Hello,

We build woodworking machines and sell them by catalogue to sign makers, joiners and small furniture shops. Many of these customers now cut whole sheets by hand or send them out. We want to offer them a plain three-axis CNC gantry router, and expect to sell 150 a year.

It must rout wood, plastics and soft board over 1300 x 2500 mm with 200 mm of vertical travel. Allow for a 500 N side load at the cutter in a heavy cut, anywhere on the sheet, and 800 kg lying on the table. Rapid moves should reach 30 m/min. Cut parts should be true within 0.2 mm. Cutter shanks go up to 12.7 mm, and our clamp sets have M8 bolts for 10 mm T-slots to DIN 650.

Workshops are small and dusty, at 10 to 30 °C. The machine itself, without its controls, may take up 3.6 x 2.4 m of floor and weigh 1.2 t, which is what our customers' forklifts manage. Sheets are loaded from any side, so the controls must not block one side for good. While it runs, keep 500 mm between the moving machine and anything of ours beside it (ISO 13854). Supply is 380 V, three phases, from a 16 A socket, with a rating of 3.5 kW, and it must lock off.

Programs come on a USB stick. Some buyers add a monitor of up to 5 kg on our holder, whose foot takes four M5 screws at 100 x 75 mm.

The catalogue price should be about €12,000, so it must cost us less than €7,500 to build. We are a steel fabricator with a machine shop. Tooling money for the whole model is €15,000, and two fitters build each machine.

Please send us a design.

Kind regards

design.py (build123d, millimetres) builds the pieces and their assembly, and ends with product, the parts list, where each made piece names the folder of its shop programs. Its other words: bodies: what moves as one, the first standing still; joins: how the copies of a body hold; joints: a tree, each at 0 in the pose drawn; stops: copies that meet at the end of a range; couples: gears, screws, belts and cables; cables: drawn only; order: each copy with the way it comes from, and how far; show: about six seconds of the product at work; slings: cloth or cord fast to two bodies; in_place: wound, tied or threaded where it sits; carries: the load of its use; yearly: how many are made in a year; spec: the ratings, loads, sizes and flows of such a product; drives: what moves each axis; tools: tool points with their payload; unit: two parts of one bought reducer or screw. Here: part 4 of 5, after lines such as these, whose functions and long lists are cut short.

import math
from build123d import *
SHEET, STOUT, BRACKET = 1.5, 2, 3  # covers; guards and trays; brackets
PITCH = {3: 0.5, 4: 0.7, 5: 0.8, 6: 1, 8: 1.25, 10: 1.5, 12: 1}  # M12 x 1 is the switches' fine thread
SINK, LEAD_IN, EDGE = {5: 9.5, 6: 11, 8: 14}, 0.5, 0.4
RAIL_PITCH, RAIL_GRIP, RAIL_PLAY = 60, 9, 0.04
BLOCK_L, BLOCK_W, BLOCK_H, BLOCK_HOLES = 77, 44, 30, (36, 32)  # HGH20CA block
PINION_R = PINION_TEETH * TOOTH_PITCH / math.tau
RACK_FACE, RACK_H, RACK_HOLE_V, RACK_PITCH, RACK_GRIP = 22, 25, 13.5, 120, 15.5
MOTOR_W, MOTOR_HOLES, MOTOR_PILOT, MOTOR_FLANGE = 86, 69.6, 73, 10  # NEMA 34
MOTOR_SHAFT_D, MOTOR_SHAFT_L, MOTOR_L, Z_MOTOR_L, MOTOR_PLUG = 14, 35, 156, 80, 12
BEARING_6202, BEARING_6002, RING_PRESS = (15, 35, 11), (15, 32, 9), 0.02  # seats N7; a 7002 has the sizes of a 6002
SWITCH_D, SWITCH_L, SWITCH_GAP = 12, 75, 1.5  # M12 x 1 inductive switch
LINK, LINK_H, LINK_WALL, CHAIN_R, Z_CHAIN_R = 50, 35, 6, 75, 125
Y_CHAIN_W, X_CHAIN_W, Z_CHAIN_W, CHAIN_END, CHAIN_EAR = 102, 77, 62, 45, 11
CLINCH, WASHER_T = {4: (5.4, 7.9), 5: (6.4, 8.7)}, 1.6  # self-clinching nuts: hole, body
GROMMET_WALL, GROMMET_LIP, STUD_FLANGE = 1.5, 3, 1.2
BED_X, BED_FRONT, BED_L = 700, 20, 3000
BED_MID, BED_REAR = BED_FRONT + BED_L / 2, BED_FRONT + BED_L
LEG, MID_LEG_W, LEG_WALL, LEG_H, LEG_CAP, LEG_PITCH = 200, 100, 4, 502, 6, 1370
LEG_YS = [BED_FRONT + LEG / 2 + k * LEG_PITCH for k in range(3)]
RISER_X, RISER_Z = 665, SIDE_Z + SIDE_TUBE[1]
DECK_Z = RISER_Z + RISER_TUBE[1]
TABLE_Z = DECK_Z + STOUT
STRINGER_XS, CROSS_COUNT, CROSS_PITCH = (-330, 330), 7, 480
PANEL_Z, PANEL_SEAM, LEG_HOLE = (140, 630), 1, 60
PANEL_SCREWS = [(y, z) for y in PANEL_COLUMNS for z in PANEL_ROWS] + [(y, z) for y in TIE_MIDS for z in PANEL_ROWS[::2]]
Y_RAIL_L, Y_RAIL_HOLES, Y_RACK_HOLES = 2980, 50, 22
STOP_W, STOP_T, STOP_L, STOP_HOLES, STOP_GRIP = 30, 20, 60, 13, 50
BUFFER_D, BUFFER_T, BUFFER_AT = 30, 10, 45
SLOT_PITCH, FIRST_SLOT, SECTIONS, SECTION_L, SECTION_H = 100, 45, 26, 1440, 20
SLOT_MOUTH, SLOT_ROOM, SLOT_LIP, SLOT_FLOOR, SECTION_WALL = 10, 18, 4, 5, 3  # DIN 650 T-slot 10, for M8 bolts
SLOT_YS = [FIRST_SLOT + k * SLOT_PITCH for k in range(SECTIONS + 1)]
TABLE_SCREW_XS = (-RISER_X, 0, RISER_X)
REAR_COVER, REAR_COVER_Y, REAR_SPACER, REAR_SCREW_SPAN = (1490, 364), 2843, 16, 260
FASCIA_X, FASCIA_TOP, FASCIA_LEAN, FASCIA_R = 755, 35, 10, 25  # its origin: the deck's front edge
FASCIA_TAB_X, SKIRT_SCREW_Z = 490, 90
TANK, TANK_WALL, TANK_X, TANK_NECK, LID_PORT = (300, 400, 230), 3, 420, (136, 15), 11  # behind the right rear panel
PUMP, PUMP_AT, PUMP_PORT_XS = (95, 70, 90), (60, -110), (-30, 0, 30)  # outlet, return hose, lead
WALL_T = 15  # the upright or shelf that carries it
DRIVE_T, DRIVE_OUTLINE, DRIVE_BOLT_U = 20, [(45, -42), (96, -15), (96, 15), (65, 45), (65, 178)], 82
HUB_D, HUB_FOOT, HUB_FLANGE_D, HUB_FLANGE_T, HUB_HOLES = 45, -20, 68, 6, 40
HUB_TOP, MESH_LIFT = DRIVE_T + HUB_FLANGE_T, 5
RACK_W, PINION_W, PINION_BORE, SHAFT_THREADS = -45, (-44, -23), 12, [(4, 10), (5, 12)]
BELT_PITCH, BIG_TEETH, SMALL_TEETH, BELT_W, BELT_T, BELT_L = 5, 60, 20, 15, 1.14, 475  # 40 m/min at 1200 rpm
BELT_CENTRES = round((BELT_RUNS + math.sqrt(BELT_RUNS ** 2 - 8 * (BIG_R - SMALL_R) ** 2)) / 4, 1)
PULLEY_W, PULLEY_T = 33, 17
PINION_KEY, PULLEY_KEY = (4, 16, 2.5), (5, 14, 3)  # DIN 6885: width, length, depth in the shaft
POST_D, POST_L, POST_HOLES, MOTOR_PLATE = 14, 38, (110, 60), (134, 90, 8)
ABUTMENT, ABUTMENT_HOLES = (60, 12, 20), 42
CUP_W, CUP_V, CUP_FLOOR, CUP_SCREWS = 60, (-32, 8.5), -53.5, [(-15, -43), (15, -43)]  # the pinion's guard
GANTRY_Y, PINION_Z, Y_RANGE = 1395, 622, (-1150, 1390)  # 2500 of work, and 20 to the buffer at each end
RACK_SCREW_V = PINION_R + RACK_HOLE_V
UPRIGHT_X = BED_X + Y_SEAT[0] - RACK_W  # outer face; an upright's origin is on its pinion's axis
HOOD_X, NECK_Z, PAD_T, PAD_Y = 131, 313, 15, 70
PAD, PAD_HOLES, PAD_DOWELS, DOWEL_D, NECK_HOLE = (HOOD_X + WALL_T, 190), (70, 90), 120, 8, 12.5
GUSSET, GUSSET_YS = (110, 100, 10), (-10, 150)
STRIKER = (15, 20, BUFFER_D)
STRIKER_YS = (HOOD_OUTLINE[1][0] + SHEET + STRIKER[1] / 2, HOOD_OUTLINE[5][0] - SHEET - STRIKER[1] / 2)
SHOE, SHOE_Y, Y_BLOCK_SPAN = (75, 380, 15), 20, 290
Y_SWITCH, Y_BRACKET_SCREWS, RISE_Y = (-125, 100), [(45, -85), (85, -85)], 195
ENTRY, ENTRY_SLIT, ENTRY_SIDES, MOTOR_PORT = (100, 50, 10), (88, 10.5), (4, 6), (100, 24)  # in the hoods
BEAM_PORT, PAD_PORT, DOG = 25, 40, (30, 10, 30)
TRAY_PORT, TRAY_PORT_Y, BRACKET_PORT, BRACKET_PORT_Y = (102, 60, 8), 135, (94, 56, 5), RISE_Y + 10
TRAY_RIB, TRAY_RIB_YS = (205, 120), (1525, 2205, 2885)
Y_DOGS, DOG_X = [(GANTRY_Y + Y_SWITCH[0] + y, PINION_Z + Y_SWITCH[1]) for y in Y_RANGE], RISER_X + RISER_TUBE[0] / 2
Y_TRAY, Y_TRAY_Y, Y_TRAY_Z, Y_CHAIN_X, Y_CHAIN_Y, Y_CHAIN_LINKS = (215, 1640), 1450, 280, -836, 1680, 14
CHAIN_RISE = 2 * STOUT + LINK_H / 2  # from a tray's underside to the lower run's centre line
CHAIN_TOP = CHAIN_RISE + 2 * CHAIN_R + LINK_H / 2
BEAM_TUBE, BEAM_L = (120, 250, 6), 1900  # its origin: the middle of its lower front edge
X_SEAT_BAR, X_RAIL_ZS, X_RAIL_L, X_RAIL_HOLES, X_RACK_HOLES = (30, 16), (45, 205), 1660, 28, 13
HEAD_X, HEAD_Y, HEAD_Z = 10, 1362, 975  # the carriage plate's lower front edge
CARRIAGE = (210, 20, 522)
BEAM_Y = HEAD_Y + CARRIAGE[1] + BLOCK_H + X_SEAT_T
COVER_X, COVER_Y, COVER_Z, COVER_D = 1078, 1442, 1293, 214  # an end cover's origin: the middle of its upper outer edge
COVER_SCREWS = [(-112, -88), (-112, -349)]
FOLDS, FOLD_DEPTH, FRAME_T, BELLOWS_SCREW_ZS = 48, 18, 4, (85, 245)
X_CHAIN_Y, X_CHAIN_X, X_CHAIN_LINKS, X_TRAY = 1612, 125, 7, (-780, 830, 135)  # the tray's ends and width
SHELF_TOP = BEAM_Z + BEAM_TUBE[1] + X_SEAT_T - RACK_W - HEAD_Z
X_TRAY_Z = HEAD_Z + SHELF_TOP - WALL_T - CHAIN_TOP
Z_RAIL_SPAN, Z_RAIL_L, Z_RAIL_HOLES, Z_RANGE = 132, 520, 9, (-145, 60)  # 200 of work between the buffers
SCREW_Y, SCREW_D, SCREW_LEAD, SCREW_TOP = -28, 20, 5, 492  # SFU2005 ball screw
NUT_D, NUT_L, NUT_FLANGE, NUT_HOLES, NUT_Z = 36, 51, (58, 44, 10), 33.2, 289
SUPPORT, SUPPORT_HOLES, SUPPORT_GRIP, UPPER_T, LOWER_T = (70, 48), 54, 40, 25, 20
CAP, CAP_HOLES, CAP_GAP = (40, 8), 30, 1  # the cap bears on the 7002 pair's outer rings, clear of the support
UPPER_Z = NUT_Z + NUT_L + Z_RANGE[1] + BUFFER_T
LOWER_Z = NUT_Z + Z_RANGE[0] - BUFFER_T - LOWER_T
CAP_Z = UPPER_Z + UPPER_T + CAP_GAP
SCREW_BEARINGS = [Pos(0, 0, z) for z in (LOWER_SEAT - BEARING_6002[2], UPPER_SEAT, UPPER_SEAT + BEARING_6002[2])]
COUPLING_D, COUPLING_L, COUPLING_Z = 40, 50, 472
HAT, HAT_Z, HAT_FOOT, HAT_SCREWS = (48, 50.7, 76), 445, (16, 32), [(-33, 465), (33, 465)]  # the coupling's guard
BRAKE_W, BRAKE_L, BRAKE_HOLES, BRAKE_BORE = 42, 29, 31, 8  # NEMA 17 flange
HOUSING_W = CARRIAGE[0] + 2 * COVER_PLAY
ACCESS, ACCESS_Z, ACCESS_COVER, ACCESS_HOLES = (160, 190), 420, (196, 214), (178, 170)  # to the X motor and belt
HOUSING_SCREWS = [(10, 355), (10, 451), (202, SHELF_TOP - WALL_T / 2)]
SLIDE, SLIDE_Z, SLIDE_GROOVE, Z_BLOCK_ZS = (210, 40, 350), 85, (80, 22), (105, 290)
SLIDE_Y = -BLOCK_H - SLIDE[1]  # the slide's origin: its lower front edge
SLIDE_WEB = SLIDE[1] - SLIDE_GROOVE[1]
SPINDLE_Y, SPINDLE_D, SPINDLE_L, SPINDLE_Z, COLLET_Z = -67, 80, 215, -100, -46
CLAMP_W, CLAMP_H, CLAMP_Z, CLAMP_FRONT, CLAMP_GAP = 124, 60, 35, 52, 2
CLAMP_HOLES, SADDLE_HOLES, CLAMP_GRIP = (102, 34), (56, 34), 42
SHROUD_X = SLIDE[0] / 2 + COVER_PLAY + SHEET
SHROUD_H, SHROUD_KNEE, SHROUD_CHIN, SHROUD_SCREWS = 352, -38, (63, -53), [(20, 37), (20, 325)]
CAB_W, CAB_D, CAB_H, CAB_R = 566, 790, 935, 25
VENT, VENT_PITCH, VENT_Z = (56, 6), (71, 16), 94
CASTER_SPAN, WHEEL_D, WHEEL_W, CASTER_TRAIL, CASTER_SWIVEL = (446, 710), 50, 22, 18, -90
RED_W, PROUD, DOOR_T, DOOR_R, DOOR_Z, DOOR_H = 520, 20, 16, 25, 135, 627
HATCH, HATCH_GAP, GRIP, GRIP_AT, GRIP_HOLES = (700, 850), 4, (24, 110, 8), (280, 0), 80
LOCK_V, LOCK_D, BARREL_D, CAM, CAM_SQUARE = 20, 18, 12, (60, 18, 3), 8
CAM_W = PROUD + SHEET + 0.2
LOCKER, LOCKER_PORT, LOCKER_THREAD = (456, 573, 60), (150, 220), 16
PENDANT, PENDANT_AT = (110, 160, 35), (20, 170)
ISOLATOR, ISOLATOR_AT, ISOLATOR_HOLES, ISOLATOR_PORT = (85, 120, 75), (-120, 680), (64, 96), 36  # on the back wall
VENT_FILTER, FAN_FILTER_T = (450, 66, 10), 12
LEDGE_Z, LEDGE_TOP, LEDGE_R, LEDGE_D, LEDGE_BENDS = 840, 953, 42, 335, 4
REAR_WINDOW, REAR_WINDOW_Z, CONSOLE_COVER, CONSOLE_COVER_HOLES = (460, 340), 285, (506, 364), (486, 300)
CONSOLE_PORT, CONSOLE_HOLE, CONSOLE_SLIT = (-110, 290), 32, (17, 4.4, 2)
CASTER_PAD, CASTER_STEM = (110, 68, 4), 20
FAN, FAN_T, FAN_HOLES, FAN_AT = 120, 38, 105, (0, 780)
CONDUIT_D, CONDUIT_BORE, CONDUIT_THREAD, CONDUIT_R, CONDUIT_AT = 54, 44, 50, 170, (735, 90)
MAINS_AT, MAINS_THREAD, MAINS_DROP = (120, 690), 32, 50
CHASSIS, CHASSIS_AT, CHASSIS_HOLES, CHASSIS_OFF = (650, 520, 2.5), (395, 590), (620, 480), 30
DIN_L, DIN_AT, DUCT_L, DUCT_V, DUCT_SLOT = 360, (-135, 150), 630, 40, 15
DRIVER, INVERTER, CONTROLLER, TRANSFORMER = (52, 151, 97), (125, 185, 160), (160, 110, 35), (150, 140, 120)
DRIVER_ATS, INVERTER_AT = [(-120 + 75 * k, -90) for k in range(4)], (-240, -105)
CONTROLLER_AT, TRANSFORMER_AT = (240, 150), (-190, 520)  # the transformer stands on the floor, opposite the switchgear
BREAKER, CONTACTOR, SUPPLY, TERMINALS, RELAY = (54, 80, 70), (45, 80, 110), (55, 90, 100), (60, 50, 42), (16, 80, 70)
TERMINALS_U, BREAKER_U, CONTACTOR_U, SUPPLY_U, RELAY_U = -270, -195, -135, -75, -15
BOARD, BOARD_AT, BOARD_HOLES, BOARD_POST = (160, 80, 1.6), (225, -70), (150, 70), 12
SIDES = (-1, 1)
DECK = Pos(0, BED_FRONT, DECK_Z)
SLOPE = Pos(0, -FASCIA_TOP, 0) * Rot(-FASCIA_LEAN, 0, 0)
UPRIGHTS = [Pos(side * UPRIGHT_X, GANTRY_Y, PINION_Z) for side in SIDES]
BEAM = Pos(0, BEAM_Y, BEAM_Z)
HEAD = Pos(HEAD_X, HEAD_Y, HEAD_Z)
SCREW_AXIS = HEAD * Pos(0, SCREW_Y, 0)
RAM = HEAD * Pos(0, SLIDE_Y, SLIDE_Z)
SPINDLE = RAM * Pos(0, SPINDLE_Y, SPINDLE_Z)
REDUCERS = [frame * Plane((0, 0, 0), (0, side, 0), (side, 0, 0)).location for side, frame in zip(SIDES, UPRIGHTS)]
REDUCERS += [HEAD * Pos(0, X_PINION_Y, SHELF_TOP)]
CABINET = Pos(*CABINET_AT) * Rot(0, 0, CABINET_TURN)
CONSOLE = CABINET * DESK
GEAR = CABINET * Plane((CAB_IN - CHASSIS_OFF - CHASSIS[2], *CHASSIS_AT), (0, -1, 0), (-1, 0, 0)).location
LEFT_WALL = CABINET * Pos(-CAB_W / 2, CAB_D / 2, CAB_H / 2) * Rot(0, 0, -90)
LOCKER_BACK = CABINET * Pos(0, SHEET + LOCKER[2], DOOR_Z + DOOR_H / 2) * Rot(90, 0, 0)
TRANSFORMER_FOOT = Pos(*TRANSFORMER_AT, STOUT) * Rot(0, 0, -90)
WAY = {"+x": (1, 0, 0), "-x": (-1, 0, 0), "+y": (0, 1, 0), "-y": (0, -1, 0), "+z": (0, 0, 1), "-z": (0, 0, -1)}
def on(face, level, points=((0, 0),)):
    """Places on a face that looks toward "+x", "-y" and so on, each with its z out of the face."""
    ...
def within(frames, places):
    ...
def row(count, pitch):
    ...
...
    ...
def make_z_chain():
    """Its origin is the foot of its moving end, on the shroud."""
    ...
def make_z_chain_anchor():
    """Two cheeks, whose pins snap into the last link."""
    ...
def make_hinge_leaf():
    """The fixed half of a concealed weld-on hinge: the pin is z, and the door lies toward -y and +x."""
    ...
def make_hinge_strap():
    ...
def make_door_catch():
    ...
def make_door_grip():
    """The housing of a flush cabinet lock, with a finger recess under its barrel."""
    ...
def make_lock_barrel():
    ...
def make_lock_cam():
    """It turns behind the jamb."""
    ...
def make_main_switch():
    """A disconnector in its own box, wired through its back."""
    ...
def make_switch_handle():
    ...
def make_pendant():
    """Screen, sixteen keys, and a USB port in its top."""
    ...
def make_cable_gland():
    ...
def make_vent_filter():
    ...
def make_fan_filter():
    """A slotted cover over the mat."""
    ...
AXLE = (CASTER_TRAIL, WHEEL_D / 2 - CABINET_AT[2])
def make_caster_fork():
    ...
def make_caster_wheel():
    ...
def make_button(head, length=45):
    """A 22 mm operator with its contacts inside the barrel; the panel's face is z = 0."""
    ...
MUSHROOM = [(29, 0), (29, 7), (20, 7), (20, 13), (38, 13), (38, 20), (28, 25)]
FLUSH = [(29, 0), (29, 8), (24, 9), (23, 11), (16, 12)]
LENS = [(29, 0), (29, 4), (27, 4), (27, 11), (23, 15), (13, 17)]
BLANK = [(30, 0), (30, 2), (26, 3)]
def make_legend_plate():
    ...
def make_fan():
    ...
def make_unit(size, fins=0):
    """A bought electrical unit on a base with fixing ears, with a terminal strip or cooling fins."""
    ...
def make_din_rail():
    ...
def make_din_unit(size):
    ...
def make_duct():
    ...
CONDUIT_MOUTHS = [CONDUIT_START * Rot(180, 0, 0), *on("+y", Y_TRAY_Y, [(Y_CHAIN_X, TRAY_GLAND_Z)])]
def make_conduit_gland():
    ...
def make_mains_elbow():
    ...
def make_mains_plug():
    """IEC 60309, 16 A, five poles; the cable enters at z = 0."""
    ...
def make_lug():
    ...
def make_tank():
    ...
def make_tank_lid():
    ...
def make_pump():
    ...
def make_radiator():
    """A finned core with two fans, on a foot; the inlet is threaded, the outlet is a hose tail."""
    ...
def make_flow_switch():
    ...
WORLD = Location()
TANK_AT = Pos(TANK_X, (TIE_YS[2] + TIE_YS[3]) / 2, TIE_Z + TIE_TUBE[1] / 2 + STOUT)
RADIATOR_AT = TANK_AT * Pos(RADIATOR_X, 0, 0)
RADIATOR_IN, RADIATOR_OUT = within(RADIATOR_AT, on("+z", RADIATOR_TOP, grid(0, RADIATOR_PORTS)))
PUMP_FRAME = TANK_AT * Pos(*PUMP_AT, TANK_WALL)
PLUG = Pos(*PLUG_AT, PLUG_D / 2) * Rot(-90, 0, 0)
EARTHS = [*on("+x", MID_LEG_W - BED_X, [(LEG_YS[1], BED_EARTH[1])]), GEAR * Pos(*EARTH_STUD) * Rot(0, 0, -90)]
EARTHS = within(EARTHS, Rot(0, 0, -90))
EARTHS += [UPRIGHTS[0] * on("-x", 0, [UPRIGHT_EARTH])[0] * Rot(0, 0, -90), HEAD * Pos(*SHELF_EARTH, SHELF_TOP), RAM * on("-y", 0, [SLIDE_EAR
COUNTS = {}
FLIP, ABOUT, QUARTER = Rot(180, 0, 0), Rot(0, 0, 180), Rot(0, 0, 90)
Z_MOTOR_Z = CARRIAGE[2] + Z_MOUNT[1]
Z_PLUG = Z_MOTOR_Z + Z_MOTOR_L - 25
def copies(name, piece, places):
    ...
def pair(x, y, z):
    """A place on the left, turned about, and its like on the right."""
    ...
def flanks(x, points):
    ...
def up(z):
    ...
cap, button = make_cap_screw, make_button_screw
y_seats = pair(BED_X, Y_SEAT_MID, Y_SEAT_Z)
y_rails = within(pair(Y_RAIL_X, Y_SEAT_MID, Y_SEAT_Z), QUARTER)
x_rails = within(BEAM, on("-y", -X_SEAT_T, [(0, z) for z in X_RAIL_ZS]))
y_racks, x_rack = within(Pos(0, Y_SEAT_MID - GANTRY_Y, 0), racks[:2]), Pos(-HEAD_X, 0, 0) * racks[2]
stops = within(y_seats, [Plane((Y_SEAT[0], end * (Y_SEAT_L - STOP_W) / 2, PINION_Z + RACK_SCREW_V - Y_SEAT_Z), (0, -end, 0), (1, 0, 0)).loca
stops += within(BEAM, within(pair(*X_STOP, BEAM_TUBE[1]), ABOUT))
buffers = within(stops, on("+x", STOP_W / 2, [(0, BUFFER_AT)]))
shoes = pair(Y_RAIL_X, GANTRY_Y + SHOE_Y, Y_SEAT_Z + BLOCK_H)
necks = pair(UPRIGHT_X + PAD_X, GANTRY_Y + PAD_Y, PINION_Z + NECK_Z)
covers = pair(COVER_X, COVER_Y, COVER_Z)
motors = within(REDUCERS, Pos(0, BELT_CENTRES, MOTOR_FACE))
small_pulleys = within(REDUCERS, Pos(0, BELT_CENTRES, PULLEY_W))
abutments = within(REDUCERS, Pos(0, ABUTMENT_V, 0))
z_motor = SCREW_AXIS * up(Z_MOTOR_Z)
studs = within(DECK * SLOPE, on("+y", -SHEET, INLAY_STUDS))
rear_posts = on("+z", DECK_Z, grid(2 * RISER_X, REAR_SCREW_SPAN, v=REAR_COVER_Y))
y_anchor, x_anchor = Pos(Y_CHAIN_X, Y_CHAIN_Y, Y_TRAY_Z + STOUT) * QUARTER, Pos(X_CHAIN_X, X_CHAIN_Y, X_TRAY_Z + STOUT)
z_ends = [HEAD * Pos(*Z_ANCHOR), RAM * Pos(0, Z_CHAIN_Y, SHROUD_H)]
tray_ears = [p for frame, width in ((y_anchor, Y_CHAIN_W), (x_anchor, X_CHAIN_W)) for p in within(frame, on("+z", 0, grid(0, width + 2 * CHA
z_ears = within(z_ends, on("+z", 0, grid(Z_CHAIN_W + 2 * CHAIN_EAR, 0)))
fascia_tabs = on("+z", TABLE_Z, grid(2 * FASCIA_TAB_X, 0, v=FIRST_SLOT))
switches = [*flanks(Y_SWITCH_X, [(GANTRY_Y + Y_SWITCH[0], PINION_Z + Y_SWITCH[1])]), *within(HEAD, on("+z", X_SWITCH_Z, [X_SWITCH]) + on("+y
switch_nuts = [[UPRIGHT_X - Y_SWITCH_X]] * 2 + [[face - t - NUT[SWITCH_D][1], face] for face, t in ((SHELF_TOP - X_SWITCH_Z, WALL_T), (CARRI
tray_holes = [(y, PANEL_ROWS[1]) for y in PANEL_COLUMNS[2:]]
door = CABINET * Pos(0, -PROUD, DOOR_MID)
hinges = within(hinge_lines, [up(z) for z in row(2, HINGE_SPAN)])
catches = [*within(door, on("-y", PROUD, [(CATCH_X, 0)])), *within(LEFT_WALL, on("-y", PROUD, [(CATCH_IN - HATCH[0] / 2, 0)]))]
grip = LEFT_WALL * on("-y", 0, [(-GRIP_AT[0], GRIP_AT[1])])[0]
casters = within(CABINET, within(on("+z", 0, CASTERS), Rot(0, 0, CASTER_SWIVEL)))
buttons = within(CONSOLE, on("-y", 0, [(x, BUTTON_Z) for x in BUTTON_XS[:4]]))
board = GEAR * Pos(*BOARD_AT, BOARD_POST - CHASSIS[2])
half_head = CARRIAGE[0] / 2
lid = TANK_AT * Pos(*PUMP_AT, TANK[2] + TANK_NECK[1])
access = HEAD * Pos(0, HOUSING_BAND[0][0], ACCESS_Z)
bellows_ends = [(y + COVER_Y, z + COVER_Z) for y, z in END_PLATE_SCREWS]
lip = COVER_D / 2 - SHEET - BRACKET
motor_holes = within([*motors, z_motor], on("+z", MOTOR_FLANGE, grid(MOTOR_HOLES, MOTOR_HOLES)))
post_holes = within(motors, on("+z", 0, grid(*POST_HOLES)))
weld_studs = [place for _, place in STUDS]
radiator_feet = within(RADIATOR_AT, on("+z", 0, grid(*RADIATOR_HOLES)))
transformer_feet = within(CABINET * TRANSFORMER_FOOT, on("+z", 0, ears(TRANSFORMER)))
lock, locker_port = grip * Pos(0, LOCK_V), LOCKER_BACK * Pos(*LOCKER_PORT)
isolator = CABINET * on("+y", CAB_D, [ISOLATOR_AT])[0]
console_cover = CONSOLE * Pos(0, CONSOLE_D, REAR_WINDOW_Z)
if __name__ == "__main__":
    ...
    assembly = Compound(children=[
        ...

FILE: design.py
        *copies("Riser", make_riser(), [Pos(x, BED_FRONT, DECK_Z) for x in row(2, 2 * RISER_X)]),  # Riser
        *copies("Spine", make_spine(), Pos(0, BED_FRONT, TABLE_Z)),  # Spine
        *copies("Stringer", make_stringer(), [Pos(x, BED_FRONT, TABLE_Z) for x in STRINGER_XS]),  # Stringer
        *copies("Y seat", make_y_seat(1), y_seats),  # Y seat
        *copies("Mirrored Y seat", make_y_seat(-1), y_seats),  # Mirrored Y seat

        *copies("Rear panel", make_rear_panel(), Pos(0, BED_REAR, DECK_Z)),  # Rear panel
        *copies("Y rail", make_rail(Y_RAIL_L, Y_RAIL_HOLES), y_rails),  # Y rail
        *copies("Y rail screw", cap(5, 20), within(y_rails, [Pos(x, 0, RAIL_GRIP) for x in row(Y_RAIL_HOLES, RAIL_PITCH)])),  # Y rail screw
        *copies("Y rack", make_rack(Y_RACK_HOLES), y_racks),  # Y rack
        *copies("Y rack screw", cap(6, 25), within(y_racks, [Pos(x, RACK_HOLE_V, RACK_GRIP) for x in row(Y_RACK_HOLES, RACK_PITCH)])),  # Y rack screw
        *copies("Stop block", make_stop_block(), stops),  # Stop block
        *copies("Stop screw", cap(6, 60), within(stops, on("+z", STOP_GRIP, grid(STOP_HOLES, 0)))),  # Stop screw
        *copies("Buffer", make_buffer(), buffers),  # Buffer
        *copies("Buffer screw", button(4, 8), within(buffers, up(4))),  # Buffer screw
        *copies("Rail guard", make_rail_guard(), pair(RISER_X, (SLOT_YS[0] + SLOT_YS[-1]) / 2, DECK_Z)),  # Rail guard
        *copies("Table trim", make_table_trim(), Pos(0, FIRST_SLOT, TABLE_Z)),  # Table trim
        *copies("Table section", make_table_section(), [Pos(0, y, TABLE_Z) for y in SLOT_YS[1:]]),  # Table section
        *copies("Wear strip", make_wear_strip(), [Pos(0, y - SLOT_PITCH / 2, TABLE_Z + SECTION_H) for y in SLOT_YS[1:]]),  # Wear strip
        *copies("Table screw", button(5, 12), within(on("+z", TABLE_Z, [(x, y) for y in SLOT_YS for x in TABLE_SCREW_XS]) + fascia_tabs, up(SLOT_FLOOR))),  # Table screw
        *copies("Cover spacer", make_cover_spacer(), rear_posts),  # Cover spacer
        *copies("Rear cover", make_rear_cover(), Pos(0, REAR_COVER_Y, DECK_Z + REAR_SPACER + SHEET)),  # Rear cover
        *copies("Rear cover screw", button(5, 25), within(rear_posts, up(REAR_SPACER + SHEET))),  # Rear cover screw
        *copies("Front side panel", make_front_side_panel(), [Pos(x, BED_FRONT, PANEL_Z[0]) for x in row(2, 2 * BED_X + SHEET)]),  # Front side panel
        *copies("Rear side panel", make_rear_side_panel(), [Pos(x, LEG_YS[1], PANEL_Z[0]) for x in row(2, 2 * BED_X + SHEET)]),  # Rear side panel
        *copies("Panel screw", button(4, 6), on("-x", -BED_X - SHEET, [p for p in PANEL_SCREWS if p not in tray_holes]) + on("+x", BED_X + SHEET, PANEL_SCREWS)),  # Panel screw
        *copies("Fascia", make_fascia(), DECK),  # Fascia
        *copies("Fascia top", make_fascia_top(), DECK),  # Fascia top
        *copies("Fascia skirt", make_fascia_skirt(), DECK),  # Fascia skirt
        *copies("Fascia back", make_fascia_back(), within(DECK, pair((FASCIA_X + BED_X - SHEET) / 2, -SHEET / 2, 0))),  # Fascia back
        *copies("Fascia panel", make_fascia_panel(), DECK * SLOPE),  # Fascia panel
        *copies("Panel stud", make_pin(4, 10), studs),  # Panel stud
        *copies("Panel nut", make_nut(4), within(studs, up(2 * SHEET))),  # Panel nut
        *copies("Skirt screw", button(4, 6), on("-y", BED_FRONT - SHEET, grid(2 * BED_X - LEG, 0, v=SKIRT_SCREW_Z))),  # Skirt screw
        *copies("Water tank", make_tank(), TANK_AT),  # Water tank
        *copies("Water pump", make_pump(), PUMP_FRAME),  # Water pump
        *copies("Tank lid", make_tank_lid(), lid),  # Tank lid
        *copies("Lid grommet", make_grommet(LID_PORT, TANK_WALL), [lid * Pos(x, 0, 0) for x in PUMP_PORT_XS]),  # Lid grommet
        *copies("Cooler tray", make_cooler_tray(), TANK_AT * up(-STOUT)),  # Cooler tray
        *copies("Radiator", make_radiator(), RADIATOR_AT),  # Radiator
        *copies("Radiator nut", make_clinch_nut(4), within(radiator_feet, FLIP * up(STOUT))),  # Radiator nut
        *copies("Radiator screw", button(4, 8), within(radiator_feet, up(STOUT))),  # Radiator screw
        *copies("Flow switch", make_flow_switch(), RADIATOR_IN),  # Flow switch
        *copies("Mains plug", make_mains_plug(), PLUG),  # Mains plug
        *copies("Y tray", make_y_tray(), Pos(-BED_X - SHEET, Y_TRAY_Y, Y_TRAY_Z)),  # Y tray
        *copies("Tray rib", make_tray_rib(), [Pos(-BED_X - SHEET, y, Y_TRAY_Z) for y in TRAY_RIB_YS]),  # Tray rib
        *copies("Tray grommet", make_grommet(TRAY_PORT, STOUT), Pos(Y_CHAIN_X, Y_TRAY_Y + TRAY_PORT_Y, Y_TRAY_Z)),  # Tray grommet
        *copies("Y tray screw", button(4, 8), on("-x", -BED_X - SHEET - STOUT, tray_holes)),  # Y tray screw
        *copies("Y home dog", make_y_home_dog(), flanks(DOG_X, Y_DOGS)),  # Y home dog
        *copies("Y block", make_block(), within(shoes, [Pos(0, end * Y_BLOCK_SPAN / 2, -BLOCK_H) * Rot(0, 0, end * 90) for end in SIDES])),  # Y block
        *copies("Shoe", make_shoe(), shoes),  # Shoe
        *copies("Shoe screw", cap(5, 20), within(shoes, on("+z", SHOE[2], shoe_screws()))),  # Shoe screw
        *copies("Left upright", make_left_upright(), UPRIGHTS[0]),  # Left upright
        *copies("Right upright", make_right_upright(), UPRIGHTS[1]),  # Right upright
        *copies("Neck plate", make_neck_plate(), necks),  # Neck plate
        *copies("Gusset", make_gusset(), [p for y in GUSSET_YS for p in pair(UPRIGHT_X, GANTRY_Y + y, PINION_Z + NECK_Z)]),  # Gusset
        *copies("Striker pad", make_striker_pad(), [p for y in STRIKER_YS for p in pair(UPRIGHT_X + STRIKER[0] / 2, GANTRY_Y + y, PINION_Z + RACK_SCREW_V)]),  # Striker pad
        *copies("Left hood", make_left_hood(), UPRIGHTS[0]),  # Left hood
        *copies("Right hood", make_right_hood(), UPRIGHTS[1]),  # Right hood
        *copies("Lower cable entry", make_cable_entry(ENTRY_SIDES[0]), UPRIGHTS[0] * entry_place(ENTRY_SIDES[0])),  # Lower cable entry
        *copies("Upper cable entry", make_cable_entry(ENTRY_SIDES[1]), UPRIGHTS[0] * entry_place(ENTRY_SIDES[1])),  # Upper cable entry
        *copies("Hood screw", button(5, 10), [p for side, frame in zip(SIDES, UPRIGHTS) for p in within(frame, hood_screws(side, 0))]),  # Hood screw
        *copies("Beam", make_beam(), BEAM),  # Beam
        *copies("Beam pad", make_beam_pad(), within(necks, up(PAD_T))),  # Beam pad
        *copies("Beam grommet", make_grommet(BEAM_PORT, BEAM_TUBE[2]), within(necks, up(2 * PAD_T))),  # Beam grommet
        *copies("Beam dowel", make_pin(DOWEL_D + 0.012, 24, LEAD_IN), within(necks, on("+z", PAD_T - 12, grid(0, PAD_DOWELS)))),  # Beam dowel
        *copies("Beam bolt", cap(10, 30), within(necks, on("-z", -2, grid(*PAD_HOLES)))),  # Beam bolt
        *copies("Beam washer", sleeve(20, 10.5, 2), within(necks, on("-z", 0, grid(*PAD_HOLES)))),  # Beam washer
        *copies("X rail seat", make_x_rail_seat(), x_rails),  # X rail seat
        *copies("X rack seat", make_x_rack_seat(), x_rack * Pos(0, RACK_HOLE_V, 0)),  # X rack seat
        *copies("End plate", make_end_plate(), covers),  # End plate
        *copies("End grommet", make_grommet(BEAM_PORT, BRACKET), flanks(BEAM_L / 2, [BEAM_WAY])),  # End grommet
        *copies("End cover nut", make_clinch_nut(5), within(covers, on("+y", -lip, COVER_SCREWS) + on("-y", lip, COVER_SCREWS))),  # End cover nut
        *copies("Bellows nut", make_clinch_nut(5), within(flanks(BEAM_L / 2 - FRAME_T, bellows_ends), FLIP)),  # Bellows nut
        *copies("End cover", make_end_cover(), covers),  # End cover
        *copies("End cover screw", button(5, 8), within(covers, on("-y", -COVER_D / 2, COVER_SCREWS) + on("+y", COVER_D / 2, COVER_SCREWS))),  # End cover screw
        *copies("X rail", make_rail(X_RAIL_L, X_RAIL_HOLES), x_rails),  # X rail
        *copies("X rail screw", cap(5, 16), within(x_rails, [Pos(x, 0, RAIL_GRIP) for x in row(X_RAIL_HOLES, RAIL_PITCH)])),  # X rail screw
        *copies("X rack", make_rack(X_RACK_HOLES), x_rack),  # X rack
        *copies("X rack screw", cap(6, 25), within(x_rack, [Pos(x, RACK_HOLE_V, RACK_GRIP) for x in row(X_RACK_HOLES, RACK_PITCH)])),  # X rack screw
        *copies("X home dog", make_x_home_dog(), within(BEAM, on("+z", BEAM_TUBE[1], X_DOGS))),  # X home dog
        *copies("Bellows tray", make_bellows_tray(), BEAM),  # Bellows tray
        *copies("X tray", make_x_tray(), Pos(0, BEAM_Y + BEAM_TUBE[0], X_TRAY_Z)),  # X tray
        *copies("Beam tray screw", button(5, 10), within(BEAM, on("-z", -SHEET, LIP_SCREWS) + on("+y", BEAM_TUBE[0] + STOUT, X_TRAY_SCREWS))),  # Beam tray screw
        *copies("Left bellows", make_bellows(BEAM_L / 2 - half_head + HEAD_X, -1), HEAD * Pos(-half_head, 0, 0)),  # Left bellows
        *copies("Right bellows", make_bellows(BEAM_L / 2 - half_head - HEAD_X, 1), HEAD * Pos(half_head, 0, 0)),  # Right bellows
        *copies("Inner bellows screw", button(5, 12), within(HEAD, on("-y", -STOUT, TAB_SCREWS))),  # Inner bellows screw
        *copies("Outer bellows screw", button(5, 10), flanks(BEAM_L / 2 + BRACKET, bellows_ends)),  # Outer bellows screw
        *copies("Drive plate", make_drive_plate(), REDUCERS),  # Drive plate
        *copies("Drive washer", sleeve(16, 8.4, WASHER_T), within(REDUCERS, on("+z", DRIVE_T, grid(2 * DRIVE_BOLT_U, 0)))),  # Drive washer
        *copies("Drive bolt", cap(8, 35), within(REDUCERS, on("+z", DRIVE_T + WASHER_T, grid(2 * DRIVE_BOLT_U, 0)))),  # Drive bolt
        *copies("Bearing hub", make_bearing_hub(), REDUCERS),  # Bearing hub
        *copies("Hub screw", cap(5, 20), within(REDUCERS, on("+z", HUB_TOP, grid(HUB_HOLES, HUB_HOLES)))),  # Hub screw
        *copies("Shaft bearing outer", make_outer_ring(BEARING_6202), within(REDUCERS, [up(HUB_FOOT), up(HUB_TOP - BEARING_6202[2])])),  # Shaft bearing outer
        *copies("Shaft bearing inner", make_inner_ring(BEARING_6202), within(REDUCERS, [up(HUB_FOOT), up(HUB_TOP - BEARING_6202[2])])),  # Shaft bearing inner
        *copies("Pinion shaft", make_pinion_shaft(), REDUCERS),  # Pinion shaft
        *copies("Bearing spacer", make_bearing_spacer(), within(REDUCERS, up(HUB_FOOT + BEARING_6202[2]))),  # Bearing spacer
        *copies("Pulley spacer", make_pulley_spacer(), within(REDUCERS, up(HUB_TOP))),  # Pulley spacer
        *copies("Pinion", make_pinion(), within(REDUCERS, up(RACK_W + RACK_FACE / 2))),  # Pinion
        *copies("Pinion key", make_key(PINION_KEY), within(REDUCERS, on("+x", KEYS[0][1] - PINION_KEY[2], [(0, KEYS[0][2])]))),  # Pinion key
        *copies("Pinion washer", sleeve(16, 4.3, 1.5), within(REDUCERS, on("-z", PINION_W[0]))),  # Pinion washer
        *copies("Pinion screw", cap(4, 10), within(REDUCERS, on("-z", PINION_W[0] - 1.5))),  # Pinion screw
        *copies("Pinion guard", make_pinion_guard(), within(REDUCERS, up(CUP_FLOOR))),  # Pinion guard
        *copies("Guard screw", button(5, 10), within(REDUCERS, on("-z", -WALL_T - SHEET, CUP_SCREWS))),  # Guard screw
        *copies("Big pulley", make_big_pulley(), within(REDUCERS, up(PULLEY_W))),  # Big pulley
        *copies("Pulley key", make_key(PULLEY_KEY), within(REDUCERS, on("+x", KEYS[1][1] - PULLEY_KEY[2], [(0, KEYS[1][2])]))),  # Pulley key
        *copies("Pulley washer", sleeve(25, 5.3, 1.5), within(REDUCERS, up(PULLEY_W + PULLEY_T))),  # Pulley washer
        *copies("Pulley screw", cap(5, 12), within(REDUCERS, up(PULLEY_W + PULLEY_T + 1.5))),  # Pulley screw
        *copies("Belt", make_belt(), within(REDUCERS, up(PULLEY_W + PULLEY_T / 2))),  # Belt
        *copies("Small pulley", make_small_pulley(), small_pulleys),  # Small pulley
        *copies("Pulley set screw", make_set_screw(6), within(small_pulleys, on("+x", MOTOR_SHAFT_D / 2 + 5, [(0, PULLEY_T + 5)]))),  # Pulley set screw
        *copies("Motor post", make_motor_post(), within(REDUCERS, on("+z", DRIVE_T, grid(*POST_HOLES, v=BELT_CENTRES)))),  # Motor post
        *copies("Motor plate", make_motor_plate(), motors),  # Motor plate
        *copies("Post washer", sleeve(12, 6.4, WASHER_T), post_holes),  # Post washer
        *copies("Post screw", cap(6, 65), within(post_holes, up(WASHER_T))),  # Post screw
        *copies("Motor stator", make_stator(MOTOR_L, on("+z", MOTOR_L)), motors),  # Motor stator
        *copies("Motor rotor", make_rotor(MOTOR_L), motors),  # Motor rotor
        *copies("Motor washer", sleeve(12, 6.4, WASHER_T), motor_holes),  # Motor washer
        *copies("Motor screw", cap(6, 20), within(motor_holes, up(WASHER_T))),  # Motor screw
        *copies("Spring block", make_spring_block(), abutments),  # Spring block
        *copies("Spring block screw", cap(6, 30), within(abutments, on("+z", ABUTMENT[2], grid(ABUTMENT_HOLES, 0)))),  # Spring block screw
        *copies("Mesh spring", make_mesh_spring(), within(abutments, on("+y", ABUTMENT[1] / 2, [(0, DRIVE_T / 2)]))),  # Mesh spring
        *copies("Release screw", make_hex_screw(45), within(abutments, on("-y", -ABUTMENT[1] / 2, [(0, DRIVE_T / 2)]))),  # Release screw
        *copies("X block", make_block(), [HEAD * p * (ABOUT if p.position.X > 0 else WORLD) for p in on("-y", CARRIAGE[1] + BLOCK_H, X_BLOCKS)]),  # X block
        *copies("Carriage plate", make_carriage_plate(), HEAD),  # Carriage plate
        *copies("X block screw", cap(5, 20), within(HEAD, on("-y", CARRIAGE[1] - X_BLOCK_GRIP, X_BLOCK_SCREWS))),  # X block screw
        *copies("Shelf", make_shelf(), HEAD * up(SHELF_TOP)),  # Shelf
        *copies("Shelf grommet", make_shelf_grommet(), HEAD * up(SHELF_TOP) * SHELF_PORT_AT),  # Shelf grommet
        *copies("Shelf screw", cap(6, 25), within(HEAD, on("-y", CARRIAGE[1] - SHELF_GRIP, SHELF_SCREWS))),  # Shelf screw
        *copies("Z rail", make_rail(Z_RAIL_L, Z_RAIL_HOLES), within(HEAD, within(on("-y", 0, grid(Z_RAIL_SPAN, 0, v=Z_RAIL_L / 2)), QUARTER))),  # Z rail
        *copies("Z rail screw", cap(5, 20), within(HEAD, on("-y", -RAIL_GRIP, Z_RAIL_SCREWS))),  # Z rail screw
        *copies("Upper support", make_upper_support(), SCREW_AXIS * up(UPPER_Z)),  # Upper support
        *copies("Lower support", make_lower_support(), SCREW_AXIS * up(LOWER_Z)),  # Lower support
        *copies("Support screw", cap(6, 55), within(HEAD, on("-y", -SUPPORT_GRIP, SUPPORT_SCREWS))),  # Support screw
        *copies("Screw bearing outer", make_outer_ring(BEARING_6002), within(SCREW_AXIS, SCREW_BEARINGS[0])),  # Screw bearing outer
        *copies("Screw bearing inner", make_inner_ring(BEARING_6002), within(SCREW_AXIS, SCREW_BEARINGS[0])),  # Screw bearing inner
        *copies("Thrust bearing outer", make_outer_ring(BEARING_6002), within(SCREW_AXIS, SCREW_BEARINGS[1:])),  # Thrust bearing outer
        *copies("Thrust bearing inner", make_inner_ring(BEARING_6002), within(SCREW_AXIS, SCREW_BEARINGS[1:])),  # Thrust bearing inner
        *copies("Bearing cap", make_bearing_cap(), SCREW_AXIS * up(CAP_Z)),  # Bearing cap
        *copies("Bearing cap screw", cap(4, 16), within(SCREW_AXIS, on("+z", CAP_Z + CAP[1], grid(CAP_HOLES, CAP_HOLES)))),  # Bearing cap screw
        *copies("Lock nut", make_lock_nut(), SCREW_AXIS * up(CAP_Z)),  # Lock nut
        *copies("Z buffer", sleeve(34, SCREW_D + 2, BUFFER_T), within(SCREW_AXIS, [up(LOWER_Z + LOWER_T), up(UPPER_Z - BUFFER_T)])),  # Z buffer
        *copies("Ball screw", make_ball_screw(), SCREW_AXIS),  # Ball screw
        *copies("Brake body", make_brake_body(), SCREW_AXIS * up(LOWER_Z)),  # Brake body
        *copies("Brake hub", make_brake_hub(), SCREW_AXIS * up(LOWER_Z)),  # Brake hub
        *copies("Brake screw", cap(3, 35), within(SCREW_AXIS, on("-z", LOWER_Z - BRAKE_L, grid(BRAKE_HOLES, BRAKE_HOLES)))),  # Brake screw
        *copies("Ball nut", make_ball_nut(), SCREW_AXIS * up(NUT_Z)),  # Ball nut
        *copies("Ball nut screw", cap(6, 20), within(SCREW_AXIS, on("-z", NUT_Z, grid(NUT_HOLES, NUT_HOLES)))),  # Ball nut screw
        *copies("Nut housing", make_nut_housing(), SCREW_AXIS * up(NUT_Z + NUT_FLANGE[2])),  # Nut housing
        *copies("Coupling", make_coupling(), SCREW_AXIS * up(COUPLING_Z)),  # Coupling
        *copies("Coupling set screw", make_set_screw(12), within(SCREW_AXIS * up(COUPLING_Z), on("+x", 17, [(0, 10)]) + on("+x", 18, [(0, COUPLING_L - 10)]))),  # Coupling set screw
        *copies("Coupling guard", make_coupling_guard(), HEAD * up(HAT_Z)),  # Coupling guard
        *copies("Coupling guard screw", button(4, 10), within(HEAD, on("-y", -SHEET, HAT_SCREWS))),  # Coupling guard screw
        *copies("Z motor mount", make_z_motor_mount(), HEAD * up(CARRIAGE[2])),  # Z motor mount
        *copies("Z mount screw", cap(8, 30), within(HEAD, on("+z", Z_MOTOR_Z, Z_MOUNT_SCREWS))),  # Z mount screw
        *copies("Z motor stator", make_stator(Z_MOTOR_L, on("+y", MOTOR_W / 2, [(0, Z_PLUG - Z_MOTOR_Z)])), z_motor),  # Z motor stator
        *copies("Z motor rotor", make_rotor(Z_MOTOR_L), z_motor),  # Z motor rotor
        *copies("Housing band", make_housing_band(), HEAD),  # Housing band
        *copies("Housing side", make_housing_side(), [HEAD * Pos(x, 0, 0) for x in row(2, HOUSING_W + SHEET)]),  # Housing side
        *copies("Housing screw", button(5, 10), within(HEAD, flanks(HOUSING_W / 2 + SHEET, HOUSING_SCREWS))),  # Housing screw
        *copies("Access cover", make_access_cover(), access),  # Access cover
        *copies("Access nut", make_clinch_nut(5), within(access, on("-y", -SHEET, grid(*ACCESS_HOLES)))),  # Access nut
        *copies("Access screw", button(5, 8), within(access, on("+y", SHEET, grid(*ACCESS_HOLES)))),  # Access screw
        *copies("Z block", make_block(), within(RAM, within(on("-y", -SLIDE_Y, Z_BLOCKS), QUARTER))),  # Z block
        *copies("Slide plate", make_slide_plate(), RAM),  # Slide plate
        *copies("Z block screw", cap(5, 35), within(RAM, on("-y", SLIDE[1] - Z_BLOCK_GRIP, Z_BLOCK_SCREWS))),  # Z block screw
        *copies("Nut housing screw", cap(6, 20), within(RAM, on("-y", SLIDE_WEB - WEB_GRIP, NUT_HOUSING_SCREWS))),  # Nut housing screw
        *copies("Spindle saddle", make_spindle_saddle(), RAM * Pos(0, SPINDLE_Y, CLAMP_Z)),  # Spindle saddle
        *copies("Saddle screw", cap(8, 25), within(RAM, on("+y", WEB_GRIP, grid(*SADDLE_HOLES, v=CLAMP_Z)))),  # Saddle screw
        *copies("Spindle cap", make_spindle_cap(), RAM * Pos(0, SPINDLE_Y, CLAMP_Z)),  # Spindle cap
        *copies("Clamp screw", cap(8, 60), within(RAM, on("-y", SPINDLE_Y - CLAMP_GAP / 2 - CLAMP_GRIP, grid(*CLAMP_HOLES, v=CLAMP_Z)))),  # Clamp screw
        *copies("Spindle body", make_spindle_body(), SPINDLE),  # Spindle body
        *copies("Spindle shaft", make_spindle_shaft(), SPINDLE),  # Spindle shaft
        *copies("Collet", make_collet(), SPINDLE * up(COLLET_Z)),  # Collet
        *copies("Collet nut", make_collet_nut(), SPINDLE * up(COLLET_Z)),  # Collet nut
        *copies("Shroud", make_shroud(), RAM),  # Shroud
        *copies("Shroud top", make_shroud_top(), RAM * up(SHROUD_H)),  # Shroud top
        *copies("Shroud screw", button(5, 10), within(RAM, flanks(SHROUD_X, SHROUD_SCREWS))),  # Shroud screw
        *copies("Home switch", make_pin(SWITCH_D, SWITCH_L), switches),  # Home switch
        *copies("Switch nut", make_nut(SWITCH_D), [p * up(z) for p, levels in zip(switches, switch_nuts) for z in levels]),  # Switch nut
        *copies("Y chain bracket", make_y_chain_bracket(), UPRIGHTS[0]),  # Y chain bracket
        *copies("Bracket grommet", make_grommet(BRACKET_PORT, BRACKET), Pos(Y_CHAIN_X, GANTRY_Y + BRACKET_PORT_Y, Y_TRAY_Z + CHAIN_TOP)),  # Bracket grommet
        *copies("Y bracket screw", button(5, 12), within(UPRIGHTS[0], on("+x", WALL_T + BRACKET, Y_BRACKET_SCREWS))),  # Y bracket screw
        *copies("Y chain", make_chain(Y_CHAIN_W, Y_CHAIN_LINKS), y_anchor * up(CHAIN_RISE - STOUT)),  # Y chain
        *copies("Y chain anchor", make_chain_anchor(Y_CHAIN_W), y_anchor),  # Y chain anchor
        *copies("X chain", make_chain(X_CHAIN_W, X_CHAIN_LINKS), x_anchor * up(CHAIN_RISE - STOUT)),  # X chain
        *copies("X chain anchor", make_chain_anchor(X_CHAIN_W), x_anchor),  # X chain anchor
        *copies("Z chain", make_z_chain(), z_ends[1]),  # Z chain
        *copies("Z chain anchor", make_z_chain_anchor(), z_ends[0]),  # Z chain anchor
        *copies("Anchor screw", button(5, 8), within(tray_ears + z_ears, up(STOUT))),  # Anchor screw
        *copies("Y chain screw", button(5, 10), within(UPRIGHTS[0], on("+z", Y_TRAY_Z + CHAIN_TOP + BRACKET - PINION_Z, Y_CHAIN_SCREWS))),  # Y chain screw
        *copies("X chain screw", button(5, 20), within(HEAD, on("+z", SHELF_TOP, X_CHAIN_SCREWS))),  # X chain screw
        *copies("Clinch nut", make_clinch_nut(5), within(tray_ears, FLIP * up(STOUT)) + within(z_ears, FLIP * up(SHEET)) + within(fascia_tabs, FLIP * up(STOUT))),  # Clinch nut

        *copies("Cabinet front", make_cabinet_front(), CABINET),  # Cabinet front
        *copies("Cabinet back", make_cabinet_back(), CABINET),  # Cabinet back
        *copies("Cabinet left", make_cabinet_left(), CABINET * Pos((SHEET - CAB_W) / 2, 0, 0)),  # Cabinet left
        *copies("Cabinet right", make_cabinet_right(), CABINET * Pos((CAB_W - SHEET) / 2, 0, 0)),  # Cabinet right
        *copies("Jamb", make_jamb(), [LEFT_WALL, LEFT_WALL * Rot(0, 180, 0)]),  # Jamb
        *copies("Side door", make_side_door(), LEFT_WALL),  # Side door
        *copies("Door grip", make_door_grip(), grip),  # Door grip
        *copies("Grip screw", button(4, 8), within(grip, on("-z", -SHEET, grid(0, GRIP_HOLES)))),  # Grip screw
        *copies("Lock barrel", make_lock_barrel(), lock),  # Lock barrel
        *copies("Lock cam", make_lock_cam(), lock * up(-CAM_W)),  # Lock cam
        *copies("Cam screw", button(5, 8), lock * FLIP * up(CAM_W + CAM[2])),  # Cam screw
        *copies("Locker", make_locker(), LOCKER_BACK),  # Locker
        *copies("Pendant", make_pendant(), LOCKER_BACK * Pos(*PENDANT_AT, SHEET)),  # Pendant
        *copies("Pendant gland", make_cable_gland(), locker_port * up(SHEET)),  # Pendant gland
        *copies("Pendant gland nut", make_nut(LOCKER_THREAD), locker_port * FLIP),  # Pendant gland nut
        *copies("Main switch", make_main_switch(), isolator),  # Main switch
        *copies("Switch handle", make_switch_handle(), isolator * up(ISOLATOR[2])),  # Switch handle
        *copies("Main switch screw", button(4, 10), within(isolator, on("-z", -STOUT, grid(*ISOLATOR_HOLES)))),  # Main switch screw
        *copies("Main switch grommet", make_grommet(ISOLATOR_PORT, STOUT), isolator * up(-STOUT)),  # Main switch grommet
        *copies("Door", make_door(), door),  # Door
        *copies("Door rim", make_door_rim(), door),  # Door rim
        *copies("Hinge leaf", make_hinge_leaf(), hinges),  # Hinge leaf
        *copies("Hinge strap", make_hinge_strap(), hinges),  # Hinge strap
        *copies("Door catch", make_door_catch(), catches),  # Door catch
        *copies("Catch screw", button(5, 10), within(catches, FLIP * up(SHEET))),  # Catch screw
        *copies("Ledge", make_ledge(), CABINET * up(CAB_H)),  # Ledge
        *copies("Ledge cheek", make_ledge_cheek(), [CABINET * Pos(x, 0, CAB_H) for x in row(2, RED_W - SHEET)]),  # Ledge cheek
        *copies("Console grommet", make_console_grommet(), [CABINET * Pos(*CONSOLE_PORT, z - SHEET) for z in (CAB_H, LEDGE_TOP)]),  # Console grommet
        *copies("Console rim", make_console_rim(), CONSOLE),  # Console rim
        *copies("Console face", make_console_face(), CONSOLE),  # Console face
        *copies("Console back", make_console_back(), CONSOLE),  # Console back
        *copies("Console cover", make_console_cover(), console_cover),  # Console cover
        *copies("Console nut", make_clinch_nut(5), within(console_cover, on("-y", -SHEET, grid(*CONSOLE_COVER_HOLES)))),  # Console nut
        *copies("Console screw", button(5, 8), within(console_cover, on("+y", SHEET, grid(*CONSOLE_COVER_HOLES)))),  # Console screw
        *copies("Monitor bracket", make_monitor_bracket(), CONSOLE),  # Monitor bracket
        *copies("Legend plate", make_legend_plate(), buttons[:3]),  # Legend plate
        *copies("Stop button", make_button(MUSHROOM), buttons[0] * up(1)),  # Stop button
        *copies("Green button", make_button(FLUSH), buttons[1] * up(1)),  # Green button
        *copies("Pilot lamp", make_button(LENS), buttons[2] * up(1)),  # Pilot lamp
        *copies("Blanking cap", make_button(BLANK, 14), buttons[3]),  # Blanking cap
        *copies("Button nut", make_nut(22), within(buttons, FLIP * up(SHEET))),  # Button nut
        *copies("Caster fork", make_caster_fork(), casters),  # Caster fork
        *copies("Caster wheel", make_caster_wheel(), within(casters, on("+x", -WHEEL_W / 2, [AXLE]))),  # Caster wheel
        *copies("Caster pad", make_caster_pad(), within(CABINET, on("+z", STOUT, CASTERS))),  # Caster pad
        *copies("Caster nut", make_nylon_nut(10), within(casters, up(STOUT + CASTER_PAD[2]))),  # Caster nut
        *copies("Fan", make_fan(), within(CABINET, on("-y", CAB_D - STOUT, [FAN_AT]))),  # Fan
        *copies("Fan filter", make_fan_filter(), within(CABINET, on("+y", CAB_D, [FAN_AT]))),  # Fan filter
        *copies("Fan screw", button(4, 20), within(CABINET, on("+y", CAB_D + FAN_FILTER_T, grid(FAN_HOLES, FAN_HOLES, *FAN_AT)))),  # Fan screw
        *copies("Vent filter", make_vent_filter(), within(CABINET, on("+y", SHEET, [(0, VENT_Z)]))),  # Vent filter
        *copies("Mains elbow", make_mains_elbow(), CABINET * Pos(*MAINS_AT, 0)),  # Mains elbow
        *copies("Mains nut", make_nut(MAINS_THREAD), CABINET * Pos(*MAINS_AT, STOUT)),  # Mains nut
        *copies("Conduit gland", make_conduit_gland(), CONDUIT_MOUTHS),  # Conduit gland
        *copies("Conduit nut", make_nut(CONDUIT_THREAD), [mouth * up(t) for mouth, t in zip(CONDUIT_MOUTHS, (SHEET, STOUT))]),  # Conduit nut
        *copies("Chassis rail", make_chassis_rail(), within([GEAR, GEAR * ABOUT], Pos(0, CHASSIS_HOLES[1] / 2, -CHASSIS[2]))),  # Chassis rail
        *copies("Chassis plate", make_chassis_plate(), GEAR),  # Chassis plate
        *copies("Chassis nut", make_clinch_nut(5), within(GEAR, on("-z", -CHASSIS[2] - BRACKET, grid(*CHASSIS_HOLES)))),  # Chassis nut
        *copies("Gear nut", make_clinch_nut(4), within(GEAR, on("-z", -CHASSIS[2], GEAR_NUTS))),  # Gear nut
        *copies("Chassis screw", button(5, 10), within(GEAR, on("+z", 0, grid(*CHASSIS_HOLES)))),  # Chassis screw
        *copies("Stepper driver", make_unit(DRIVER, 6), within(GEAR, on("+z", 0, DRIVER_ATS))),  # Stepper driver
        *copies("Inverter", make_unit(INVERTER), GEAR * Pos(*INVERTER_AT)),  # Inverter
        *copies("Controller", make_unit(CONTROLLER), GEAR * Pos(*CONTROLLER_AT)),  # Controller
        *copies("Transformer", make_unit(TRANSFORMER, 12), CABINET * TRANSFORMER_FOOT),  # Transformer
        *copies("Transformer nut", make_clinch_nut(4), within(transformer_feet, FLIP * up(STOUT))),  # Transformer nut
        *copies("Transformer screw", button(4, 8), within(transformer_feet, up(BRACKET))),  # Transformer screw
        *copies("DIN rail", make_din_rail(), GEAR * Pos(*DIN_AT)),  # DIN rail
        *copies("Terminal row", make_din_unit(TERMINALS), GEAR * Pos(TERMINALS_U, DIN_AT[1])),  # Terminal row
        *copies("Breaker", make_din_unit(BREAKER), GEAR * Pos(BREAKER_U, DIN_AT[1])),  # Breaker
        *copies("Contactor", make_din_unit(CONTACTOR), GEAR * Pos(CONTACTOR_U, DIN_AT[1])),  # Contactor
        *copies("Control supply", make_din_unit(SUPPLY), GEAR * Pos(SUPPLY_U, DIN_AT[1])),  # Control supply
        *copies("Brake relay", make_din_unit(RELAY), GEAR * Pos(RELAY_U, DIN_AT[1])),  # Brake relay
        *copies("Wiring duct", make_duct(), GEAR * Pos(0, DUCT_V)),  # Wiring duct
        *copies("Gear screw", button(4, 8), within(GEAR, on("+z", BRACKET, UNIT_SCREWS) + on("+z", 1, DIN_SCREWS) + on("+z", SHEET, DUCT_SCREWS))),  # Gear screw
        *copies("Earth lug", make_lug(), EARTHS),  # Earth lug
        *copies("Earth stud", cap(4, 8), within(EARTHS, up(1))),  # Earth stud
        *copies("Weld stud", make_weld_stud(), weld_studs),  # Weld stud
        *copies("Bonding lug", make_lug(), within(weld_studs[:5], up(STUD_FLANGE))),  # Bonding lug
        *copies("Stay eye", make_lug(), within(weld_studs[5:], up(STUD_FLANGE))),  # Stay eye
        *copies("Stud nut", make_nut(4), within(weld_studs, up(STUD_FLANGE + 1))),  # Stud nut
        *copies("Board standoff", sleeve(4.2, 3, BOARD_POST), within(board, on("+z", -BOARD_POST, grid(*BOARD_HOLES)))),  # Board standoff
        *copies("Interface board", make_interface_board(), board),  # Interface board
        *copies("Board screw", button(3, 8), within(board, on("+z", BOARD[2], grid(*BOARD_HOLES)))),  # Board screw
    ])


# ---------------------------------------------------------------- the product
def every(*names):
    return [f"{name}-{k + 1}" for name in names for k in range(COUNTS.get(name, 1))]


def share(k, parts, *names):
    """The k-th of so many equal shares of each piece's copies."""
    return [copy for name in names for i, copy in enumerate(every(name)) if i * parts // len(every(name)) == k]


def numbered(name, *numbers):
    return [f"{name}-{n}" for n in numbers]


def earth_point(n):
    return [f"Earth lug-{n}", f"Earth stud-{n}"]


def made(material, finish, *names, **more):
    return {name: {"folder": name.lower().replace(" ", "_"), "material": material, "finish": finish, **more} for name in names}


def standard(size, *names):
    return {name: {"bought": size} for name in names}


def bought(what, finish, grams, threads=(), **more):
    return {"bought": what, "finish": finish, "grams": grams, **({"threads": threads} if threads else {}), **more}


def thread(d, depth, places, pitch=None, male=False):
    return [{"male": male, "d": d, "pitch": pitch or PITCH[d], "from": tuple(p.position), "to": tuple((p * up(-depth)).position)} for p in places]


def joined(how, firsts, seconds):
    """Pairs two lists off; the shorter one starts again."""
    return [[firsts[k % len(firsts)], seconds[k % len(seconds)], how] for k in range(max(len(firsts), len(seconds)))] if firsts and seconds else []


def way(face, frame=WORLD):
    return [round(v, 6) for v in (frame * Pos(*WAY[face])).position - frame.position]


def put(names, face, travel=60, frame=WORLD):
    return {"put": [names] if isinstance(names, str) else names, "from": way(face, frame), "travel": travel}


def led(names, frame, *moves, **more):
    """A way in of several straight moves, from the place outward."""
    return {"put": [names] if isinstance(names, str) else names, "path": [[v * travel for v in way(face, frame)] for face, travel in moves], **more}


def opened(door, face):
    return {copy: [v * 2 * CAB_D for v in way(face, CABINET)] for copy in door}


def by_door(names, *moves):
    """Into the cabinet, with both doors open."""
    return led(names, CABINET, *moves, aside={**opened(FRONT_DOOR, "-y"), **opened(SIDE_DOOR + LOCK_PARTS, "-x")})


def singly(names, face, travel=60, frame=WORLD):
    return [put(name, face, travel, frame) for name in names]


def inward(names, travel=60, alternate=False):
    """Left-hand copies from the left and right-hand copies from the right."""
    left, right = (names[::2], names[1::2]) if alternate else (names[:len(names) // 2], names[len(names) // 2:])
    return [put(left, "-x", travel), put(right, "+x", travel)]


def group(name, first, steps, face, travel, frame=WORLD):
    return [{"group": name, "steps": [{"put": first if isinstance(first, list) else [first]}, *steps]}, put("@" + name, face, travel, frame)]


def studded(face, frame, studs, lugs):
    """Weld studs on one sheet, then their lugs and nuts."""
    return [put(names, face, 15, frame) for names in (numbered("Weld stud", *studs), lugs, numbered("Stud nut", *studs))]


def joint(name, kind, body, moves, frame, face="+z", **more):
    return {"name": name, "type": kind, "on": body, "moves": moves, "at": tuple(frame.position), "axis": way(face, frame), **more}


def reducer_steps(k):
    def step(names, face, travel=70):
        return put(share(k, 3, *names.split(", ")), face, travel, REDUCERS[k])

    lower, upper = [[f"Shaft bearing {ring}-{2 * k + i}" for ring in ("inner", "outer")] for i in (1, 2)]
    unit, n = REDUCERS[k], k + 1
    motor = [put(MOTORS[k], "+z", 70, unit), *[put(share(k, 4, name), "+z", 170, unit) for name in ("Motor washer", "Motor screw")],
             step("Small pulley", "-z"), step("Pulley set screw", "+x", 20)]
    steps = [step("Bearing hub", "+z"), step("Hub screw", "+z"), put(lower, "-z", 30, unit), step("Pinion shaft", "-z", 100), step("Bearing spacer", "+z"),
             put(upper, "+z", 60, unit), step("Pulley spacer", "+z"), step("Pulley key", "+x", 10), step("Big pulley", "+z"), step("Pulley washer", "+z"),
             step("Pulley screw", "+z"), step("Pinion key", "+x", 10), step("Pinion", "-z"), step("Pinion washer", "-z"), step("Pinion screw", "-z"),
             step("Motor post", "+z"), *group(f"motor {n}", f"Motor plate-{n}", motor, "+z", 60, unit), step("Post washer", "+z"), step("Post screw", "+z"),
             {"put": [f"Belt-{n}"], "in_place": "wound"}, step("Mesh spring", "-y"), step("Spring block", "-y"), step("Release screw", "-y")]
    # The endless belt is slipped over both pulleys with the motor slid forward
    return [{"group": f"reducer {n}", "steps": [{"put": [f"Drive plate-{n}"]}, *steps]}, led(f"@reducer {n}", unit, ("-y", MESH_LIFT - 1.5), ("+z", 70)),
            step("Drive washer", "+z"), step("Drive bolt", "+z"), step("Spring block screw", "+z")]


def upright_steps(k):
    n, outer, inner = k + 1, ("-x", "+x")[k], ("+x", "-x")[k]
    steps = [put(f"Shoe-{n}", inner), put(f"Neck plate-{n}", "+z"), put(every("Gusset", "Striker pad")[k::2], outer, 150),
             put(f"Pinion guard-{n}", inner), put(share(k, 3, "Guard screw"), inner), put(f"Home switch-{n}", outer, 80), put(f"Switch nut-{n}", outer)]
    if k == 0:
        steps += [*group("chain bracket", "Y chain bracket-1", [put("Bracket grommet-1", "-z", 10)], "-z", 120), put(every("Y bracket screw"), inner),
                  *singly(earth_point(3), outer)]
    return [*group(f"upright {n}", ("Left upright-1", "Right upright-1")[k], steps, outer, 120), put(share(k, 2, "Shoe screw"), "+z")]


WHITE, RED, ZINC, ALLOY, BLACK = "#e6eae6 paint", "#d3250f paint", "zinc steel", "aluminium", "black plastic"
S235, DC01, AL6061 = "mild steel S235", "steel DC01", "aluminium 6061-T6"
STEPPER, Z_STEPPER = "stepper motor NEMA 34, 86 x 156, 12 Nm, 6 A", "stepper motor NEMA 34, 86 x 80, 4.5 Nm, 4.2 A"
THRUST_BEARING = "angular contact ball bearing 7002 A DF P5, sealed, one of a matched and preloaded pair"
LOCK, MAIN_SWITCH = "flush quarter-turn cabinet lock 110 x 24 with key", "enclosed rotary main switch, 4 poles, 400 V 25 A, for a padlock"
SPINDLE_MOTOR = "water-cooled spindle motor 80 x 215, 2.2 kW, 380 V, 400 Hz, 24000 rpm, ER20"
BALL_SCREW, CASTER, HINGE = "ball screw SFU2005 C7 with flanged nut, ends machined", "swivel castor 50 with toe brake and M10 stem", "concealed weld-on hinge"
CHAINS = {axis: f"nylon cable chain 25 x {width - 2 * LINK_WALL}, with end brackets and strain relief" for axis, width in zip("XYZ", (X_CHAIN_W, Y_CHAIN_W, Z_CHAIN_W))}
BRAKE = "spring-applied holding brake NEMA 17, 0.5 Nm, bore 8, 24 V 5 W"
BUTTON_THREAD = thread(22, 12, [WORLD], 1, True)
DRIVES = ("Y left", "Y right", "X")
MOTORS = [[f"Motor stator-{n}", f"Motor rotor-{n}"] for n in (1, 2, 3)]
TORQUES = [(4.3, 8.4)] * 3  # N m, rated and peak
REDUCER_FIXED = ("Drive plate", "Drive washer", "Drive bolt", "Bearing hub", "Hub screw", "Shaft bearing outer", "Belt", "Motor post", "Motor plate",
                 "Post washer", "Post screw", "Spring block", "Spring block screw", "Mesh spring", "Release screw", "Pinion guard", "Guard screw")
REDUCER_SHAFT = ("Pinion shaft", "Shaft bearing inner", "Bearing spacer", "Pulley spacer", "Pinion", "Pinion key", "Pinion washer", "Pinion screw",
                 "Big pulley", "Pulley key", "Pulley washer", "Pulley screw")
RATIO = BIG_TEETH / SMALL_TEETH
THRUST = 0.9 * RATIO * 1000 / PINION_R  # newtons at the rack for each N m of the motor
Z_THRUST = 0.9 * math.tau * 1000 / SCREW_LEAD
FRONT_DOOR = [*every("Door", "Door rim"), *share(0, 2, "Hinge strap"), *numbered("Weld stud", 4, 7), *numbered("Stud nut", 4, 7), "Bonding lug-4", "Stay eye-2"]
SIDE_DOOR = [*every("Side door", "Door grip", "Grip screw"), *share(1, 2, "Hinge strap"), *numbered("Weld stud", 5, 9), *numbered("Stud nut", 5, 9), "Bonding lug-5", "Stay eye-4"]
LOCK_PARTS = every("Lock barrel", "Lock cam", "Cam screw")

product = {
    "name": "CNC router 1325, three axes, moving gantry",
    "yearly": 150,
    "pieces": {
        **made(S235, WHITE, "Corner leg", "Middle leg", "Corner cap", "Middle cap", "Foot", "Side member", "Cross member", "Side tie", "Cross tie", "Riser",
               "Stringer", "Y seat", "Mirrored Y seat", "Shoe", "Neck plate", "Gusset", "Beam", "Beam pad", "X rail seat", "X rack seat",
               "End plate", "Y chain bracket", "Chassis rail", "Spine", "Y home dog", "Y tray", "Tray rib", "X tray", "Caster pad", "Striker pad", "Cooler tray"),
        **made(S235, WHITE, "Left upright", threads=thread(SWITCH_D, WALL_T, on("-x", 0, [Y_SWITCH]))),
        **made(S235, WHITE, "Right upright", threads=thread(SWITCH_D, WALL_T, on("+x", 0, [Y_SWITCH]))),
        **made(S235, RED, "Rail guard"),
